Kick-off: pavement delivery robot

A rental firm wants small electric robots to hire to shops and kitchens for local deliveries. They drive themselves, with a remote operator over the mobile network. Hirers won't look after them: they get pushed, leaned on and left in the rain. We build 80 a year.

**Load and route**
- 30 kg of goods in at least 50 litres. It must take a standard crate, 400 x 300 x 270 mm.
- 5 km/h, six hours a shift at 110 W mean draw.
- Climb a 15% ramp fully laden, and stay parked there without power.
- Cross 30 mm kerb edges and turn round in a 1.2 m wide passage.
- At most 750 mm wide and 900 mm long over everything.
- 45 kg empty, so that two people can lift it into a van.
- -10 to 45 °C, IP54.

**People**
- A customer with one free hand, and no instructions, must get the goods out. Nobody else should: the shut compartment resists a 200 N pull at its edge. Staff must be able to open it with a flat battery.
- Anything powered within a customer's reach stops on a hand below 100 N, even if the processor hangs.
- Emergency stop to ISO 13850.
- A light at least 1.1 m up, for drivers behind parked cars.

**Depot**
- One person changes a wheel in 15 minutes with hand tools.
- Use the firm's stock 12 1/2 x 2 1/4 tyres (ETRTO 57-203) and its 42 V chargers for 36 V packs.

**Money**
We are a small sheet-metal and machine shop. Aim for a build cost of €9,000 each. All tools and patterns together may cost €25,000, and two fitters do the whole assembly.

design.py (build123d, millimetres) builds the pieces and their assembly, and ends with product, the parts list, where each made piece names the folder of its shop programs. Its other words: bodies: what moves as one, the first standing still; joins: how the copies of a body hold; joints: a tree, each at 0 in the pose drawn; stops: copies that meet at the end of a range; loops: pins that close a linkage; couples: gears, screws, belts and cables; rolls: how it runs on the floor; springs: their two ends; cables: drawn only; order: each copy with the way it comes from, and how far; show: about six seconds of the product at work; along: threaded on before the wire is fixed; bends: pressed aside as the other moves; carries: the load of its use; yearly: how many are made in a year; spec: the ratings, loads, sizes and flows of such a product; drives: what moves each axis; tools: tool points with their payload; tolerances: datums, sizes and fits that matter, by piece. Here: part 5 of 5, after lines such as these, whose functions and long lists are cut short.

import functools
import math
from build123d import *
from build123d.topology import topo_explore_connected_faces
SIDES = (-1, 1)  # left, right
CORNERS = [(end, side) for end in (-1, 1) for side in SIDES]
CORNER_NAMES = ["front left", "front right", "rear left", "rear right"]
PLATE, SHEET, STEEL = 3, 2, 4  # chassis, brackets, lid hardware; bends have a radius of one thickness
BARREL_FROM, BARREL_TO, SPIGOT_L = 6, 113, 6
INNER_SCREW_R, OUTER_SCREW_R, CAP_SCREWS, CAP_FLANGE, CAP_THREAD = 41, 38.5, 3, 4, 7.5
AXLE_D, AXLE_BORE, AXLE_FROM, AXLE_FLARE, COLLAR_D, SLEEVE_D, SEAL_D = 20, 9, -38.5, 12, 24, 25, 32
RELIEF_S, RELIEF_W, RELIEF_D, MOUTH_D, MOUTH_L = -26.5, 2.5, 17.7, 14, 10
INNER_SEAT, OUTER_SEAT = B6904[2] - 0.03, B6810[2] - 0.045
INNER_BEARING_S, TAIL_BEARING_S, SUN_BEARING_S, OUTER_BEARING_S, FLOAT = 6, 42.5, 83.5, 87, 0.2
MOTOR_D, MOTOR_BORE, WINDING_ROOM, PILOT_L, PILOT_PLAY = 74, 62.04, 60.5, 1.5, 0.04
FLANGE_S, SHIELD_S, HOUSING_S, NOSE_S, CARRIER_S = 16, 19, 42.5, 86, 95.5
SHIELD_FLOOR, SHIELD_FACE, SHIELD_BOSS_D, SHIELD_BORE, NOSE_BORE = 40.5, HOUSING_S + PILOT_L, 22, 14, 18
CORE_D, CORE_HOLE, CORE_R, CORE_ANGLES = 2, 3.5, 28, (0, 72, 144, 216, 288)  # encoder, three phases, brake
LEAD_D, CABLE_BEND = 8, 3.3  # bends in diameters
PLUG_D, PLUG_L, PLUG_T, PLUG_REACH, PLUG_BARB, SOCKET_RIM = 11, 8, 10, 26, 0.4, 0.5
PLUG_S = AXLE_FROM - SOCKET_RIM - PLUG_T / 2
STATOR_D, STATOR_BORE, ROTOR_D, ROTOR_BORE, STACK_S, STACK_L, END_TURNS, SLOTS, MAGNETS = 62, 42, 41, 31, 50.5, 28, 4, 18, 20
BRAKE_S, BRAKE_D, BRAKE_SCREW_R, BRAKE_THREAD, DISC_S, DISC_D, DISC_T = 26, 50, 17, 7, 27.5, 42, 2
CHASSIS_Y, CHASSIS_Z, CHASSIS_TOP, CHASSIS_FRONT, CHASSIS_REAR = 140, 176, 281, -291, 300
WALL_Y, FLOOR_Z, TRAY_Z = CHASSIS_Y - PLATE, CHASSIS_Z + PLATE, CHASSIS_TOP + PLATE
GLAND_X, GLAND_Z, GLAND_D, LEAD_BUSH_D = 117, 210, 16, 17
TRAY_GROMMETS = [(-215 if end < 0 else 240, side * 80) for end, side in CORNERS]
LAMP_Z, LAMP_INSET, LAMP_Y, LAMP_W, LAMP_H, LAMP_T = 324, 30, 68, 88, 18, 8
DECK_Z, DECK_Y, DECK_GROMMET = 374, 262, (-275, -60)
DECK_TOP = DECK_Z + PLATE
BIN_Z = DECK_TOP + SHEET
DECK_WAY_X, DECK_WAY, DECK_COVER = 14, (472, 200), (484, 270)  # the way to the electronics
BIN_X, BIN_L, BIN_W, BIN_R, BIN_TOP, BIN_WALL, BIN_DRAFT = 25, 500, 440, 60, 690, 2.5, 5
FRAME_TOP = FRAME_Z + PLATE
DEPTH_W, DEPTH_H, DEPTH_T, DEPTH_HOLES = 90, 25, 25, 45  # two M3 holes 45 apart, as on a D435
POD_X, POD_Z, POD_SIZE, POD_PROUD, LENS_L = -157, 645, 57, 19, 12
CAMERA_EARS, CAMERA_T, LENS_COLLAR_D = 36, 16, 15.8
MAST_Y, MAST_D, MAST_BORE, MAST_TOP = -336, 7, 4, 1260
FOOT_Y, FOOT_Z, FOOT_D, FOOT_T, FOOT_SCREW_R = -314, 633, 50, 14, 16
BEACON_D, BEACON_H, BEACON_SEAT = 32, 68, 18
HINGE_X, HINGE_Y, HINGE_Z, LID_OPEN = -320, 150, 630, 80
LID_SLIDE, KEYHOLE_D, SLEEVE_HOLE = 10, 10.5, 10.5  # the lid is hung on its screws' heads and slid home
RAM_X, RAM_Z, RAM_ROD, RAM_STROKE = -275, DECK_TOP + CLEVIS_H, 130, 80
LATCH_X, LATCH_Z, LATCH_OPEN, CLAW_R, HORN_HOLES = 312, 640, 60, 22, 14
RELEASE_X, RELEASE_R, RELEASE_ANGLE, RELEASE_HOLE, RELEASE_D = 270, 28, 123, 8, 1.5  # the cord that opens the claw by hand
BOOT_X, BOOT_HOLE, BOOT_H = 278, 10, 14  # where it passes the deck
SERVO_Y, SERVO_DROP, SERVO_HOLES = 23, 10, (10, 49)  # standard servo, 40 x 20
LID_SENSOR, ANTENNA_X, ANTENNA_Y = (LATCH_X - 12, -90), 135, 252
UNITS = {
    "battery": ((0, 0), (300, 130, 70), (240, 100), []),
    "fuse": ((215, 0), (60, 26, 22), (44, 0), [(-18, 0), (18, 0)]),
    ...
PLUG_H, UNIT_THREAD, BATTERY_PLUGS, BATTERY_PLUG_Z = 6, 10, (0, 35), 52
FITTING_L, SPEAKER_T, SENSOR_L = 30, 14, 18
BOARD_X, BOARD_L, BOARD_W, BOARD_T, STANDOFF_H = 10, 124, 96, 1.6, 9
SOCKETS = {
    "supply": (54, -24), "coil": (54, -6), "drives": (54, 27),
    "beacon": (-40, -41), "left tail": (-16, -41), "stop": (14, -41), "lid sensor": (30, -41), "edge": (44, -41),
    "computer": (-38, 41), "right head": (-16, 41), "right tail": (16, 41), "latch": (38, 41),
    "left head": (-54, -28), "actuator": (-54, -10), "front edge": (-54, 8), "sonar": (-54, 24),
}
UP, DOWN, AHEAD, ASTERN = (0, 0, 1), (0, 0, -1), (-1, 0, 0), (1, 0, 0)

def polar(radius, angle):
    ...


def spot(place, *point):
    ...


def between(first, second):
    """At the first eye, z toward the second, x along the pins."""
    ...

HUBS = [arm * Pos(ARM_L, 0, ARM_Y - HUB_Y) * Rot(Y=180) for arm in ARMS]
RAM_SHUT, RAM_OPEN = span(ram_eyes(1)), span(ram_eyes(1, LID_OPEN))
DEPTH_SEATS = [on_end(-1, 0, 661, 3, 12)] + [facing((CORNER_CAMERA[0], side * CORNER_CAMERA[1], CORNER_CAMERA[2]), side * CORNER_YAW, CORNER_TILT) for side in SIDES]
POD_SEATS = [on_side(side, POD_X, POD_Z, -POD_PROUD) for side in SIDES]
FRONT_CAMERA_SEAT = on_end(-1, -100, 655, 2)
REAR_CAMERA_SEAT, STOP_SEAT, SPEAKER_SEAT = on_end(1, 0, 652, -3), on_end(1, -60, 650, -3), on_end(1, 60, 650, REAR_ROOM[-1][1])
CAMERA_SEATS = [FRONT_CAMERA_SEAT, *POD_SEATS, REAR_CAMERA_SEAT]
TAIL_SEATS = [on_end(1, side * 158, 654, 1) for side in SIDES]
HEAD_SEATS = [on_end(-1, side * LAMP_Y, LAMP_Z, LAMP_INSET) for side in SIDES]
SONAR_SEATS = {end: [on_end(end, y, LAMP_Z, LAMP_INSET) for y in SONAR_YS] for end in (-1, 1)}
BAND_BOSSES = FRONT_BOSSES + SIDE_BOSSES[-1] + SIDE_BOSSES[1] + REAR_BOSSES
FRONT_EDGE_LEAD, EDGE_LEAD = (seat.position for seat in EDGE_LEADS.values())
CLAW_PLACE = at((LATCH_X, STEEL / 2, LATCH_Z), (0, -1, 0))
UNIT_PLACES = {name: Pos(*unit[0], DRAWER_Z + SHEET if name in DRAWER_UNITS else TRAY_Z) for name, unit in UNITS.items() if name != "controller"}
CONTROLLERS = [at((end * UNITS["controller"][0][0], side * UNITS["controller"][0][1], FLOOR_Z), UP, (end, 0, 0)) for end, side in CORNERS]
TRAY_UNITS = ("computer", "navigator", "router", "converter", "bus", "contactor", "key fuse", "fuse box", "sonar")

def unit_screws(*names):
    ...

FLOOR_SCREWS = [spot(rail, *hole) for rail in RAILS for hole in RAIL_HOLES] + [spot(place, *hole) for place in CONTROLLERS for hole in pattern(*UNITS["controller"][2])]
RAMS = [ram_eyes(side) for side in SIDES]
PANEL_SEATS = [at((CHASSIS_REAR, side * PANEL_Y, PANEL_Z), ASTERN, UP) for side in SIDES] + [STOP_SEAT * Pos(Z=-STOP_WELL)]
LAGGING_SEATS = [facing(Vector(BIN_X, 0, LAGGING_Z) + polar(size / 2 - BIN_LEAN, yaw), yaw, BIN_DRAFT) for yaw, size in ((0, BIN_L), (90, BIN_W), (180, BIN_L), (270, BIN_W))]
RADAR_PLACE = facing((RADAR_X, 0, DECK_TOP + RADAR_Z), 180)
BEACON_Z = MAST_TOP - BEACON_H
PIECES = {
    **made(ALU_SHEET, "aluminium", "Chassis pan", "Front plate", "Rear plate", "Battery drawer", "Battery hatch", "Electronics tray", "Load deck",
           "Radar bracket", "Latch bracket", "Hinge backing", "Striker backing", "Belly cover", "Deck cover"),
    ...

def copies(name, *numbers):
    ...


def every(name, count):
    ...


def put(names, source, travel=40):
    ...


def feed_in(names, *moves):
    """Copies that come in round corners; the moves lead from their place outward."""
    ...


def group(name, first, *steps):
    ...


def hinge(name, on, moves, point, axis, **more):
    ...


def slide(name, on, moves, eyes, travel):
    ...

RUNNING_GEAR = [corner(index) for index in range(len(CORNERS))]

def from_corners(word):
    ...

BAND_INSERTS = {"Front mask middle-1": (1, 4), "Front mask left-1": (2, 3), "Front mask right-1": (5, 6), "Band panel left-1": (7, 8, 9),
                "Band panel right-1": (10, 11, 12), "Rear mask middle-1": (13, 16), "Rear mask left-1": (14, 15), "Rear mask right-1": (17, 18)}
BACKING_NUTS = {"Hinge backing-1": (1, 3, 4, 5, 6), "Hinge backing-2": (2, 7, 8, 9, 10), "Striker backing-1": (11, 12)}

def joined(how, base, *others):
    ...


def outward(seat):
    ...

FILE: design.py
def fit_camera(n):
    inward = -outward(CAMERA_SEATS[n - 1])
    return [group(f"camera {n}", f"Surround camera-{n}", put(f"Lens O-ring-{n}", -inward)), put(f"@camera {n}", inward), put(copies("Camera screw", 2 * n - 1, 2 * n), inward)]


def fit_depth_camera(n):
    out = outward(DEPTH_SEATS[n - 1])
    return [put(f"Camera gasket-{n}", out, 70), put([f"Depth camera-{n}", f"Depth camera window-{n}"], out, 70), put(copies("Depth camera screw", 2 * n - 1, 2 * n), -out, 15)]


def fit_pin(kind, n):
    by_the_mouth = (170, 0, 0), (0, 0, 150)
    return [feed_in([f"{kind} pin-{n}"], (0, SIDES[(n - 1) % 2] * 34, 0), *by_the_mouth), feed_in([f"{kind} clip-{n}"], *by_the_mouth)]


TRAY_SCREWS = len(unit_screws(*TRAY_UNITS))

JOINS = [
    *joined("weld", "Chassis pan-1", "Front plate-1", "Rear plate-1"),  # TIG fillets
    # Nuts and standoffs are clinched into their sheets; grommets, lead bushes, drains, the cord's boot and the release knob are pushed in by hand and held by their lips
    *joined("press", "Chassis pan-1", *every("Flange nut", 16), *every("Belly nut", 8), *every("Lead bush", 4), *every("Drain valve", 2)),
    *joined("press", "Tub-1", *copies("Drain valve", 3, 4)),
    *joined("press", "Rear plate-1", *every("Hatch nut", 4)),
    *joined("press", "Battery drawer-1", *every("Drawer nut", 2)),
    *joined("press", "Pivot block-1", *copies("Pivot bush", 1, 2, 5, 6)),
    *joined("press", "Pivot block-2", *copies("Pivot bush", 3, 4, 7, 8)),
    *joined("press", "Electronics tray-1", *every("Standoff", 6), *every("Grommet", 4), *every("Nose nut", 4), *every("Tray nut", TRAY_SCREWS), "Release knob-1"),
    *joined("press", "Load deck-1", "Grommet-5", "Cord boot-1"),
    *joined("press", "Latch bracket-1", *copies("Bracket nut", 1, 2)),
    *joined("press", "Radar bracket-1", *copies("Bracket nut", 3, 4)),
    # The inserts are melted in with a hot tip
    *joined("press", "Band panel left-1", *every("Foot insert", 3)),
    *[join for section, numbers in BAND_INSERTS.items() for join in joined("press", section, *copies("Band insert", *numbers))],
    *[[f"Hinge plate-{n}", f"Hinge arm-{n}", "weld"] for n in (1, 2)],
    *[join for plate, numbers in BACKING_NUTS.items() for join in joined("press", plate, *copies("Backing nut", *numbers))],
    *joined("press", "Clevis-5", "Latch pin-1"),
    *joined("glue", "Battery hatch-1", "Hatch gasket-1", *every("Gasket spacer", 4)),
    *[join for n in (1, 2) for join in joined("glue", f"Belly cover-{n}", f"Belly gasket-{n}", *every("Gasket spacer", 4 * n + 4)[-4:])],
    *joined("glue", "Seam sealant-1", "Chassis pan-1", "Front plate-1", "Rear plate-1", "Electronics tray-1"),
    *joined("glue", "Chassis pan-1", *every("Pivot block", 2)),  # bedded on a film of sealant; it is their screws that hold them
    *joined("glue", "Electronics tray-1", "Tub gasket-1"),
    *joined("glue", "Tub-1", "Well kerb-1"),
    *joined("glue", "Band sealant-1", "Tub-1", *BAND_INSERTS),
    *joined("glue", "Front strip tape-1", "Tub-1", "Front lamp strip-1"),
    *joined("glue", "Rear strip tape-1", "Tub-1", "Rear sensor strip-1"),
    *joined("glue", "Front lamp strip-1", *every("Head lamp", 2), *copies("Ultrasonic sensor", 1, 2, 3)),
    *joined("glue", "Rear sensor strip-1", *copies("Ultrasonic sensor", 4, 5, 6)),
    *joined("glue", "Front mask middle-1", "Front mask left-1", "Front mask right-1"),
    *joined("glue", "Rear mask middle-1", "Rear mask left-1", "Rear mask right-1", "Speaker-1"),
    *joined("glue", "Rear mask left-1", "Tail lamp-1"),
    *joined("glue", "Rear mask right-1", "Tail lamp-2"),
    *joined("glue", "Top frame-1", "Satellite antenna-1", "Cellular antenna-1", "Lid sensor-1", "Safety edge-1", "Front safety edge-1", "Frame gasket-1",
            "Mouth kerb-1", "Latch collar-1", *every("Hinge collar", 2)),
    *[[f"Hinge wiper-{n}", f"Hinge collar-{n}", "glue"] for n in (1, 2)],
    *joined("glue", "Striker plate-1", "Latch gasket-1"),
    *joined("glue", "Mast ferrule-1", "Mast foot-1", "Mast-1"),
    *joined("glue", "Mast-1", "Beacon-1"),
    *joined("rests", "Load deck-1", "Deck cover-1"),
    *joined("rests", "Deck cover-1", "Cargo bin-1"),
    *joined("glue", "Cargo bin-1", *every("Bin insulation", 4)),
    *joined("clamp", "Cargo bin-1", "Bin trim-1"),  # pushed on, and held by its own lips
    *joined("glue", "Lid adhesive-1", "Lid panel-1", "Lid skin-1"),
    *joined("glue", "Lid panel-1", "Lid insulation-1", "Striker backing-1", "Lid magnet-1"),
]

# Each lead and the release cord are laid and plugged as their units go in; they have no steps
ORDER = [
    {"put": ["Chassis pan-1"]}, put(every("Belly nut", 8), UP),
    *[feed_in(every("Flange nut", 16)[n::2], (0, 0, -10), (0, -side * 40, 0), (0, 0, 60)) for n, side in enumerate(SIDES)],
    group("rear plate", "Rear plate-1", put(every("Hatch nut", 4), AHEAD)), put("Front plate-1", AHEAD, 80), put("@rear plate", ASTERN), put(every("Drain valve", 2), DOWN),
    *[step for n, side in enumerate(SIDES) for step in (
        group(f"block {n + 1}", f"Pivot block-{n + 1}", put(copies("Pivot bush", 2 * n + 1, 2 * n + 5), (0, side, 0)), put(copies("Pivot O-ring", n + 1, n + 3), (0, -side, 0)),
              put(copies("Pivot bush", 2 * n + 2, 2 * n + 6) + copies("Cable gland", n + 1, n + 3), (0, -side, 0))),
        feed_in([f"@block {n + 1}"], (0, 0, -2), (0, -side * 45, 0), (0, 0, 120)),
        put(every("Block screw", 4 * n + 4)[-4:], (0, side, 0)), put(copies("Lead bush", n + 1, n + 3), (0, side, 0)))],
    *from_corners("order"),
    put(["Main switch-1", "Charge socket-1"], ASTERN),
    *[feed_in([f"Panel nut-{n + 1}"], (-35, 0, 0), (0, -side * 45, 0), (0, 0, 80)) for n, side in enumerate(SIDES)],
    *[feed_in([f"Motor controller-{n + 1}"], (0, 0, 4), (0, -side * 45, 0), (0, 0, 120)) for n, (end, side) in enumerate(CORNERS)],
    *[feed_in([f"Drawer rail-{n + 1}"], (0, 0, 4), (0, -side * 30, 0), (0, 0, 120)) for n, side in enumerate(SIDES)],
    put(every("Floor screw", len(FLOOR_SCREWS)), DOWN),
    group("tray", "Electronics tray-1", put(every("Standoff", 6) + every("Tray nut", TRAY_SCREWS) + ["Release knob-1"], DOWN), put(every("Nose nut", 4), ASTERN), put(every("Grommet", 4), UP),
          put(["Computer-1", "Navigation unit-1", "Router-1", "Converter-1", "Distribution block-1", "Contactor-1", "Key fuse-1", "Fuse box-1", "Sonar module-1", "Safety board-1"], UP),
          put(every("Tray screw", TRAY_SCREWS) + every("Board screw", 6), UP)),
    put("@tray", UP), put(every("Nose screw", 4), AHEAD),
    {"put": ["Seam sealant-1"], "in_place": "poured"},  # laid with a gun
    put("Tub gasket-1", UP, 70), put(every("Tub spacer", 8), UP),
    group("tub", "Tub-1", put("Well kerb-1", UP, 340), put(copies("Drain valve", 3, 4), DOWN),
          put(["Front strip tape-1", "Rear strip tape-1"], DOWN, 70), put(["Front lamp strip-1", "Rear sensor strip-1"], DOWN, 70),
          *[put(f"Head lamp-{n + 1}", outward(seat)) for n, seat in enumerate(HEAD_SEATS)],
          *[put(f"Ultrasonic sensor-{n + 1}", outward(seat)) for n, seat in enumerate(SONAR_SEATS[-1] + SONAR_SEATS[1])]),
    put("@tub", UP, 100), put(every("Tub washer", 8), UP), put(every("Tub sleeve", 8), UP), put(every("Tub screw", 8), UP), put(every("Deck pillar", 8), UP),
    group("radar", "Radar bracket-1", put(copies("Bracket nut", 3, 4), UP), put("Radar-1", AHEAD), put(every("Radar screw", 2), ASTERN)),
    group("deck", "Load deck-1", put(every("Post", 4) + every("Hinge post", 4) + every("Deck bar", 2) + ["Grommet-5", "Cord boot-1", "Clevis-3", "Clevis-4"], UP), put("@radar", UP),
          put(every("Post screw", 8) + every("Bar screw", 8) + every("Clevis screw", 4) + copies("Bracket screw", 3, 4), DOWN),
          put(["Lid actuator-1", "Lid actuator rod-1"], UP), *fit_pin("Clevis", 3), put(["Gas strut-1", "Gas strut rod-1"], UP), *fit_pin("Clevis", 4)),
    put("@deck", UP, 280), put(every("Deck screw", 8), UP, 120),
    group("front mask", "Front mask middle-1", put("Front mask left-1", (0, -1, 0)), put("Front mask right-1", (0, 1, 0)), put(every("Band insert", 6), UP),
          *[step for n in (1, 2, 3) for step in fit_depth_camera(n) + fit_camera(n)]),
    group("rear mask", "Rear mask middle-1", put("Rear mask left-1", (0, -1, 0)), put("Rear mask right-1", (0, 1, 0)), put(copies("Band insert", *range(13, 19)), UP),
          *fit_camera(4), *[put(f"Tail lamp-{n + 1}", outward(seat)) for n, seat in enumerate(TAIL_SEATS)], put("Speaker-1", -outward(SPEAKER_SEAT)),
          put("Stop button-1", outward(STOP_SEAT)), put("Panel nut-3", -outward(STOP_SEAT))),
    group("left panel", "Band panel left-1", put(copies("Band insert", 7, 8, 9), UP), put(every("Foot insert", 3), (0, -1, 0))),
    group("right panel", "Band panel right-1", put(copies("Band insert", 10, 11, 12), UP)),
    group("latch", "Latch bracket-1", put(copies("Bracket nut", 1, 2), DOWN), put(["Latch servo-1", "Servo horn-1"], (0, -1, 0)), put(every("Servo screw", 4), (0, -1, 0)),
          put(every("Servo nut", 4), (0, 1, 0)), put("Latch claw-1", (0, -1, 0)), put(every("Claw screw", 2), (0, -1, 0))),
    group("latch pivot", "Clevis-5", put("Latch pin-1", (0, 1, 0))),
    *[group(f"hinge {n}", f"Hinge arm-{n}", put(f"Hinge plate-{n}", UP)) for n in (1, 2)],
    group("band", "Top frame-1", put([*every("Hinge beam", 2), "Frame gasket-1"], DOWN), put(["Clevis-1", "Clevis-2"], DOWN),
          put("@latch pivot", DOWN), feed_in(["@latch"], (0, 5, 0), (0, 0, -60)),
          put(every("Long clevis screw", 4) + copies("Clevis screw", 5, 6) + every("Bracket screw", 2), UP),
          put([*every("Hinge collar", 2), "Latch collar-1"], UP), put(every("Hinge wiper", 2), UP),
          *[step for n in (1, 2) for step in (
              {"put": [f"@hinge {n}"], "turn": {"at": (HINGE_X, 0, HINGE_Z), "axis": (0, -1, 0), "angle": LID_OPEN + 10}, "from": (0.7, 0, 0.7), "travel": 120}, *fit_pin("Clevis", n))],
          put("@front mask", DOWN, 100), put("@rear mask", DOWN, 100), put("@left panel", DOWN, 100), put("@right panel", DOWN, 100),
          put(every("Band screw", len(BAND_BOSSES)) + ["Satellite antenna-1", "Cellular antenna-1", "Lid sensor-1", "Safety edge-1", "Front safety edge-1", "Mouth kerb-1"], UP)),
    group("bin", "Cargo bin-1", *[put(f"Bin insulation-{n + 1}", outward(seat)) for n, seat in enumerate(LAGGING_SEATS)]),
    put("@band", UP, 130), put(every("Post screw", 12)[8:] + every("Beam screw", 4), UP), *fit_pin("Fork", 1), *fit_pin("Fork", 2),
    {"put": ["Band sealant-1"], "in_place": "poured"},  # laid with a gun
    feed_in(["Deck cover-1"], (0, 0, 20), (BIN_X - DECK_WAY_X, 0, 0), (0, 0, 310)), put("@bin", UP, 330), put(["Bin trim-1", "Lid seal-1"], UP),
    group("striker plate", "Striker plate-1", put("Latch gasket-1", DOWN)),
    group("striker", "Striker-1", put(copies("Striker nut", 1, 2), UP), put("@striker plate", UP), put(copies("Striker nut", 3, 4), UP)),
    *[group(f"backing {n}", plate, put(copies("Backing nut", *numbers), UP)) for n, (plate, numbers) in enumerate(BACKING_NUTS.items(), 1)],
    group("lid", "Lid panel-1", put(every("Lid sleeve", 10) + ["Lid insulation-1"], UP), *[put(f"@backing {n}", UP) for n in (1, 2, 3)],
          put(every("Backing washer", 2), DOWN), put(every("Backing screw", 2), DOWN), put("Lid skin-1", UP), {"put": ["Lid adhesive-1"], "in_place": "poured"},
          put("@striker", DOWN), put(every("Striker screw", 2) + every("Hinge screw", 8) + ["Lid magnet-1"], DOWN)),
    feed_in(["@lid"], (LID_SLIDE, 0, 0), (0, 0, 80)),  # the claw stands open for this, and the lid is then raised to tighten its screws
    group("mast", "Mast foot-1", put("Mast ferrule-1", UP), put("Mast-1", UP, 60), put(["Beacon-1", "Beacon lens-1"], UP)),
    put("@mast", (0, -1, 0)), put(every("Foot screw", 3), (0, -1, 0)),
    group("hatch", "Battery hatch-1", put("Hatch gasket-1", AHEAD), put(every("Gasket spacer", 4), AHEAD)),
    *[group(f"belly {n}", f"Belly cover-{n}", put(f"Belly gasket-{n}", UP), put(every("Gasket spacer", 4 * n + 4)[-4:], UP)) for n in (1, 2)],
    group("drawer", "Battery drawer-1", put(every("Drawer nut", 2), AHEAD), put(["Battery-1", "Main fuse-1", "Charge fuse-1"], UP),
          put(every("Drawer screw", 8) + every("Drawer stop screw", 2), DOWN)),
    put("@belly 1", DOWN), put("@belly 2", DOWN), put(every("Hatch screw", 12)[4:], DOWN),
    feed_in(["@drawer"], (290, 0, 0), (0, 0, 1.8), (190, 0, 0)), put("@hatch", ASTERN), put(copies("Hatch screw", 1, 2, 3, 4, 13, 14), ASTERN),
]


# ---------------------------------------------------------------- harness

LANES, RISER_Y, BAY_LANE = (354, 361, 367), 275, 256  # under the deck, up beside the bin, in the chassis


def rounded(diameter, corners):
    """Points and headings along a run of straights whose corners bend at a little over three diameters."""
    corners = [Vector(point) for point in corners]
    ways = [(b - a).normalized() for a, b in zip(corners, corners[1:])]
    points = [(corners[0], ways[0])]
    for point, before, after in zip(corners[1:], ways, ways[1:]):
        back = CABLE_BEND * diameter * math.tan(math.radians(before.get_angle(after) / 2))
        points += [(point - before * back, before), (point + after * back, after)]
    return points + [(corners[-1], ways[-1])]


def cable(diameter, *corners, colour="black", body="chassis"):
    return {"d": diameter, "finish": f"{colour} rubber", "through": [[body, point, heading] for point, heading in rounded(diameter, corners)]}


def plug(name, number, place=None):
    return spot(place or UNIT_PLACES[name], *UNITS[name][3][number], UNITS[name][1][2] + PLUG_H)


def socket(name):
    return Vector(BOARD_X + SOCKETS[name][0], SOCKETS[name][1], TRAY_Z + STANDOFF_H + BOARD_T)


def level(z, *points):
    return [Vector(*tuple(point)[:2], z) for point in points]


def hop(start, end, z, *via):
    return [start, *level(z, start, *via, end), end]


def riser(start, side, z, *via):
    """Out under the deck, up between bin and tub, and on round the band."""
    foot = (start.X, side * RISER_Y)
    return [start, *level(LANES[0], start, foot), *level(z, foot, *via)]


def to_band(diameter, start, side, z, seat, depth, *via):
    bend = spot(seat, 0, 0, -depth - 5 * diameter)
    return cable(diameter, *riser(start, side, z, *[(x, side * y) for x, y in via], bend), bend, spot(seat, 0, 0, -depth))


def to_strip(start, z, seat):
    bend = spot(seat, 0, 0, -55)
    return cable(2, start, *level(z, start, (0.9 * bend.X, start.Y), bend), bend, spot(seat, 0, 0, -LAMP_T))


def motor_leads(index):
    """One lead from the axle's plug along the arm to the gland, and the socket's tails inside the hub."""
    (end, side), hub, arm = CORNERS[index], HUBS[index], f"{CORNER_NAMES[index]} arm"
    terminal, bend = plug("controller", 0, CONTROLLERS[index]), CABLE_BEND * LEAD_D
    on_arm = [spot(hub, reach, 0, PLUG_S) for reach in (PLUG_REACH, PLUG_REACH + 12)]
    bow = [(end * (GLAND_X + bend + 14), side * (CHASSIS_Y + bend), GLAND_Z - 18), (end * GLAND_X, side * (CHASSIS_Y + bend), GLAND_Z)]
    inside = (end * GLAND_X, side * 73)
    points = rounded(LEAD_D, [*on_arm, *bow, *level(GLAND_Z, inside), *level(GLAND_Z + 2 * bend + 1, inside, terminal), terminal])
    lead = {"d": LEAD_D, "finish": "black rubber", "through": [[arm, *points[0]], *[["chassis", *point] for point in points[5:]]]}
    root, radial = AXLE_FROM - SOCKET_RIM + MOUTH_L, (SHIELD_S + PILOT_L + BRAKE_S) / 2
    ends = [[(2, radial), (CORE_R, radial), (CORE_R, s)] for s in (SHIELD_FACE, *[STACK_S - END_TURNS] * 3)] + [[(2, SHIELD_S), (10, BRAKE_S)]]
    tails = [cable(CORE_D, *[spot(hub * Rot(Z=turn), r, 0, s) for r, s in [(2, root), *run]], colour=colour, body=arm)
             for turn, run, colour in zip(CORE_ANGLES, ends, ("grey", "yellow", "green", "blue", "red"))]
    return [lead, *tails]


def drive_supply(index):
    (end, side), grommet = CORNERS[index], TRAY_GROMMETS[index]
    start, terminal = plug("bus", (0, 4, 1, 3)[index]), plug("controller", 2, CONTROLLERS[index])
    via = [(start.X - 30, side * 94), (grommet[0] + 45, side * 94)] if end < 0 else []
    return cable(4.5, start, *level(LANES[0] - 8, start, *via, grommet), *level(BAY_LANE, grommet, terminal), terminal, colour="red")


def drive_bus(index, aside):
    return plug("controller", 1, CONTROLLERS[index]) + Vector(0, aside, 0)


ROUND_NOSE, ROUND_TAIL = [(-240, RISER_Y), (-310, 210)], [(285, RISER_Y)]
PACK = [spot(UNIT_PLACES["battery"], UNITS["battery"][1][0] / 2 + PLUG_H, y, BATTERY_PLUG_Z) for y in BATTERY_PLUGS]
SWITCH_IN, SWITCH_OUT, CHARGE = spot(PANEL_SEATS[0], -4, 0, -FITTING_L), spot(PANEL_SEATS[0], 5, 0, -FITTING_L), spot(PANEL_SEATS[1], 0, 0, -FITTING_L)
MAIN_WAY, BUS_WAY = (Vector(TRAY_GROMMETS[k]) + Vector(6, 0) for k in (2, 3))
KEY_WAYS = [Vector(TRAY_GROMMETS[2]) + Vector(aside) for aside in ((-5, 4), (-4, -5))]
PUSH = spot(PANEL_SEATS[0], 0, -6, -FITTING_L)
RAM_LEAD = between(*RAMS[0]) * Pos(52, 0, 26)
RADAR_LEAD = spot(RADAR_PLACE, UNITS["radar"][1][0] / 2, 0, 8)
RADAR_WAY = Vector(DECK_GROMMET) + Vector(-5, 0)
RELEASE_EYE, RELEASE_KNOB = spot(CLAW_PLACE * Pos(polar(RELEASE_R, RELEASE_ANGLE)), 0, 0, STEEL + 0.8), Vector(RELEASE_X, 0, TRAY_Z + 3)
RELEASE_RUN = rounded(RELEASE_D, [RELEASE_EYE, (BOOT_X, 0, DECK_TOP + BOOT_H + 5), (BOOT_X, 0, DECK_Z - 5), RELEASE_KNOB])

# Supply rails
#   36 V: battery, 40 A fuse, contactor (drives, 32 A at peak), in flat twin 4 mm2.
#   36 V, 6 A: from the contactor's inlet through a 10 A fuse and the key switch to the converter, in flat twin 1.5 mm2. Without it the contactor is open.
#   42 V, 5 A: charge socket through a 7.5 A fuse to the charge port of the battery's protection board.
#   36 V switched: contactor, distribution block, a 15 A fuse and a twin 2.5 mm2 lead to each motor controller (8 A from the pack at peak).
#   12 V, 15 A: converter to the fuse box, and on to computer (4.3 A with what its ports feed, fuse 7.5 A), router (0.5 A, fuse 2 A) and safety board (5 A at peak, fuse 7.5 A).
#   12 V stopped, 4 A: on the safety board, through a fuse of its own and the stop button, to contactor coil, lid actuator and latch servo. It has its own capacitors and clamp at the bridge.
#   5 V: the safety board's own converter feeds its logic, sonar module and lid sensor; the computer's ports feed cameras, radar and navigation unit.
# Drivers and inputs
#   Each hub motor, its encoder, thermistor and brake: that corner's controller (20 A), by a screened lead of 3 x 1.5 and 10 x 0.14 mm2 that plugs into the axle.
#   Without the 36 V the brakes close. The key switch's third position, push, opens them from the battery while all else stays off.
#   Stop button: cuts the contactor's coil, and so the wheels, and the lid and latch drives; computer and router stay on. The watchdog drops the coil too.
#   Lid actuator: a bridge on the safety board that limits its current. Shutting, it is held to what just moves it, and the safety edge stops it without the processor.
#   The front safety edge, at the hinge end, stops it both ways, also without the processor.
#   The actuator's potentiometer, latch servo, lid sensor, both safety edges, lamps, beacon, sonar module: safety board, a plug each.
#   The six ultrasonic transducers: sonar module, a plug each. It fires them in turn, and the safety board reads the ranges by I2C.
#   The computer talks to the safety board on a serial line. CAN runs from the board to the controllers rear right, front right, front left, rear left, round the drawer.
# Every lead carries its own return, and is drawn as one round strand without its plugs
CABLES = [
    cable(5, PACK[0], *level(PACK[0].Z, plug("fuse", 0)), plug("fuse", 0), colour="red"),
    cable(5, plug("fuse", 1), *level(PACK[0].Z, plug("fuse", 1), MAIN_WAY), *level(LANES[0], MAIN_WAY, plug("contactor", 2)), plug("contactor", 2), colour="red"),
    *[cable(3.5, terminal, *level(terminal.Z, (hole.X, terminal.Y), hole), *level(z, hole, end), end, colour="red")
      for terminal, hole, z, end in zip((SWITCH_IN, SWITCH_OUT), KEY_WAYS, (LANES[0] - 12, LANES[2]), (plug("key fuse", 1), plug("converter", 0)))],
    cable(3.5, *hop(plug("contactor", 3), plug("key fuse", 0), LANES[0] - 14), colour="red"),
    cable(3.5, CHARGE, CHARGE - Vector(14, 0, 0), *level(PACK[1].Z, (CHARGE.X - 14, 70), plug("charge fuse", 1)), plug("charge fuse", 1), colour="red"),
    cable(3.5, PACK[1], *level(PACK[1].Z, plug("charge fuse", 0)), plug("charge fuse", 0), colour="red"),
    cable(3.5, PUSH, *level(PUSH.Z, drive_bus(2, 3)), drive_bus(2, 3), colour="red"),
    cable(5, *hop(plug("contactor", 0), plug("bus", 2), LANES[0]), colour="red"),
    cable(2.5, *hop(socket("coil"), plug("contactor", 1), LANES[1])),
    cable(4, *hop(plug("converter", 1), plug("fuse box", 0), LANES[0] - 14), colour="orange"),
    cable(3.5, *hop(plug("fuse box", 1), socket("supply"), LANES[0] - 24), colour="orange"),
    cable(3.5, *hop(plug("fuse box", 3), plug("computer", 6), LANES[1]), colour="orange"),
    cable(2.5, *hop(plug("fuse box", 2), plug("router", 2), LANES[0] - 12), colour="orange"),
    cable(4, *hop(plug("router", 1), plug("computer", 13), LANES[1]), colour="blue"),
    cable(3, *hop(socket("computer"), plug("computer", 11), LANES[2]), colour="green"),
    cable(3, *hop(plug("navigator", 1), plug("computer", 4), LANES[0])),
    *[drive_supply(index) for index in range(4)],
    *[lead for index in range(4) for lead in motor_leads(index)],
    cable(3, socket("drives"), *level(LANES[1], socket("drives"), BUS_WAY), *level(BAY_LANE + 10, BUS_WAY, drive_bus(3, 3)), drive_bus(3, 3), colour="green"),
    *[cable(3, *hop(drive_bus(a, i), drive_bus(b, k), BAY_LANE + dz), colour="green") for a, i, b, k, dz in ((3, -3, 1, 3, 15), (1, -3, 0, 3, 0), (0, -3, 2, -3, 0))],
    to_band(3.5, plug("computer", 0), -1, 556, DEPTH_SEATS[0], DEPTH_T + PLUG_H, *ROUND_NOSE),
    to_band(3, plug("computer", 1), -1, 568, FRONT_CAMERA_SEAT, LENS_L + CAMERA_T, *ROUND_NOSE),
    *[to_band(3.5, plug("computer", n), side, 582, seat, DEPTH_T + PLUG_H, ROUND_NOSE[0]) for n, side, seat in zip((2, 9), SIDES, DEPTH_SEATS[1:])],
    *[to_band(3, plug("computer", n), side, 600, seat, LENS_L + CAMERA_T) for n, side, seat in zip((3, 10), SIDES, POD_SEATS)],
    to_band(3, plug("computer", 7), 1, 562, REAR_CAMERA_SEAT, LENS_L + CAMERA_T, *ROUND_TAIL),
    to_band(2, plug("computer", 8), 1, 570, SPEAKER_SEAT, SPEAKER_T, *ROUND_TAIL),
    *[to_band(2, socket(name), side, 590, seat, LAMP_T, *ROUND_TAIL) for name, side, seat in zip(("left tail", "right tail"), SIDES, TAIL_SEATS)],
    to_band(3, socket("stop"), -1, 578, PANEL_SEATS[2], FITTING_L, *ROUND_TAIL),
    cable(2, *riser(socket("lid sensor"), -1, 600, (ROUND_TAIL[0][0], -RISER_Y), LID_SENSOR), (*LID_SENSOR, FRAME_TOP - SENSOR_L)),
    cable(2, socket("edge"), *level(LANES[2], socket("edge"), (EDGE_LEAD.X, 60), (EDGE_LEAD.X, RISER_Y)),
          *level(FOOT_Z - 30, (EDGE_LEAD.X, RISER_Y)), *level(FOOT_Z, EDGE_LEAD), EDGE_LEAD),
    cable(2, socket("front edge"), *level(LANES[0], socket("front edge"), (-60, RISER_Y)), *level(556, (-60, RISER_Y), *ROUND_NOSE, FRONT_EDGE_LEAD), FRONT_EDGE_LEAD),
    cable(2.5, *riser(socket("latch"), 1, 580, *ROUND_TAIL, (LATCH_X, 38)), (LATCH_X, 38, LATCH_Z - SERVO_DROP - 20)),
    cable(2, *riser(socket("beacon"), -1, FOOT_Z, (0, -RISER_Y), (0, MAST_Y)), (0, MAST_Y, BEACON_Z + BEACON_SEAT)),
    cable(3, *riser(plug("router", 0), 1, FOOT_Z, (ANTENNA_X, ANTENNA_Y)), (ANTENNA_X, ANTENNA_Y, FRAME_TOP)),
    cable(3, plug("navigator", 0), *level(LANES[2], plug("navigator", 0), (-190, -104), (ANTENNA_X, -104), (ANTENNA_X, -RISER_Y)),
          *level(FOOT_Z, (ANTENNA_X, -RISER_Y), (ANTENNA_X, -ANTENNA_Y)), (ANTENNA_X, -ANTENNA_Y, FRAME_TOP)),
    *[to_strip(socket(name), LANES[1], seat) for name, seat in zip(("left head", "right head"), HEAD_SEATS)],
    cable(3, *hop(socket("sonar"), plug("sonar", 6), LANES[0] - 24)),
    *[to_strip(plug("sonar", n), LANES[2], seat) for n, seat in enumerate(SONAR_SEATS[-1] + SONAR_SEATS[1])],
    cable(4, socket("actuator"), *level(LANES[0] - 6, socket("actuator"), (-245, -10), DECK_GROMMET), *level(RAM_LEAD.position.Z, DECK_GROMMET), RAM_LEAD.position),
    cable(3, plug("computer", 5), *level(LANES[0], plug("computer", 5), (-200, -45), RADAR_WAY), *level(RADAR_LEAD.Z, RADAR_WAY, (RADAR_LEAD.X, RADAR_WAY.Y)), RADAR_LEAD),
    {"d": RELEASE_D, "finish": "stainless steel", "through": [["claw", *RELEASE_RUN[0]], *[["chassis", *point] for point in RELEASE_RUN[1:]]]},  # opens the latch without power
]

RAM_BODIES = [("lid actuator", "Lid actuator"), ("gas strut", "Gas strut")]

product = {
    "name": "Sidewalk delivery robot",
    "yearly": 80,
    "pieces": PIECES,
    "bodies": {
        "chassis": ["Chassis pan-1"],
        **{name: members for gear in RUNNING_GEAR for name, members in gear["bodies"].items()},
        "lid": ["Lid skin-1", "Lid panel-1", "Lid adhesive-1", "Lid insulation-1", "Striker backing-1", "Striker plate-1", "Latch gasket-1", "Striker-1", "Lid magnet-1",
                *every("Striker nut", 4), *every("Hinge screw", 8), *every("Lid sleeve", 10), *every("Backing nut", 12),
                *[copy for piece in ("Hinge backing", "Hinge arm", "Hinge plate", "Backing washer", "Backing screw", "Striker screw") for copy in every(piece, 2)]],
        **{body: [f"{piece}-1"] for body, piece in RAM_BODIES},
        **{f"{body} rod": [f"{piece} rod-1", f"Fork pin-{n}", f"Fork clip-{n}"] for n, (body, piece) in enumerate(RAM_BODIES, 1)},
        "claw": ["Servo horn-1", "Latch claw-1", *every("Claw screw", 2)],
    },
    "joins": JOINS + from_corners("joins"),
    "joints": [
        *from_corners("joints"),
        hinge("latch", "chassis", "claw", CLAW_PLACE.position, (0, -1, 0), range=[0, LATCH_OPEN]),
        hinge("lid", "chassis", "lid", (HINGE_X, 0, HINGE_Z), (0, -1, 0), range=[0, LID_OPEN], after={"latch": LATCH_OPEN}),
        *[hinge(body, "chassis", body, eyes[0], (0, -1, 0)) for (body, _), eyes in zip(RAM_BODIES, RAMS)],
        *[slide(f"{body} rod", body, f"{body} rod", eyes, [RAM_OPEN - RAM_SHUT - RAM_STROKE, RAM_OPEN - RAM_SHUT]) for (body, _), eyes in zip(RAM_BODIES, RAMS)],
    ],
    # Both rams end their stroke together, so the open lid is held at both hinges
    "stops": from_corners("stops") + [{"joint": "lid", "at": LID_OPEN, "between": [f"{piece} rod-1", f"{piece}-1"]} for _, piece in RAM_BODIES],

    "loops": from_corners("loops") + [{"between": [f"{body} rod", "lid"], "at": eyes[1], "axis": (0, -1, 0)} for (body, _), eyes in zip(RAM_BODIES, RAMS)],
    "couples": from_corners("couples"),
    "springs": from_corners("springs"),
    "bends": from_corners("bends"),
    "drives": [
        *from_corners("drives"),
        {"joint": "lid", "by": ["Lid actuator-1", "Lid actuator rod-1"], "rated": 19, "peak": 23, "speed": 21, "brake": True},  # 500 and 600 N at 39 mm
        {"joint": "latch", "by": ["Latch servo-1", "Servo horn-1"], "rated": 0.7, "peak": 2, "speed": 300},
    ],
    "rolls": {"along": AHEAD, "wheels": [[f"{name} wheel", f"Tyre-{n}"] for n, name in enumerate(CORNER_NAMES, 1)]},
    "tools": [{"on": "Cargo bin-1", "at": (BIN_X, 0, BIN_Z + BIN_WALL), "payload_kg": 30}],
    "carries": [{"on": ["Cargo bin-1"], "newtons": 295}],
    "cables": CABLES,
    "tolerances": {name: {"general": "ISO 2768-mK", "datums": [(0, INNER_SCREW_R, BARREL_FROM)], "features": [{"at": (0, seat / 2, s + 3), "size": "JS6", "ra": 0.8}]}
                   for name, seat, s in (("Hub barrel", OUTER_SEAT, OUTER_BEARING_S), ("Inner hub cap", INNER_SEAT, INNER_BEARING_S))},
    "order": ORDER,
    "show": [
        {"move": {"roll": 700}, "seconds": 1.5},
        {"move": {"front left arm": 10, "rear right arm": 10}, "seconds": 0.4},
        {"move": {"front left arm": 0, "rear right arm": 0}, "seconds": 0.3},
        {"move": {"front right arm": 10, "rear left arm": 10}, "seconds": 0.4},
        {"move": {"front right arm": 0, "rear left arm": 0}, "seconds": 0.3},
        {"light": True, "seconds": 0.3},
        {"move": {"latch": LATCH_OPEN}, "seconds": 0.3},
        {"move": {"lid": LID_OPEN}, "seconds": 1.5},
        {"move": {"lid": 0}, "seconds": 1.2},
        {"move": {"latch": 0}, "seconds": 0.3},
        {"move": {"roll": 0}, "seconds": 1.2},
    ],
    # The watts are the mean draw in service; the drives take ten times that while it turns on the spot
    "spec": {"grams": 45000, "size": [780, None, MAST_TOP], "volts": 36, "watts": 110, "run_hours": 6, "ip": 54, "use": "vehicle, outdoor", "celsius": [-10, 45]},
}
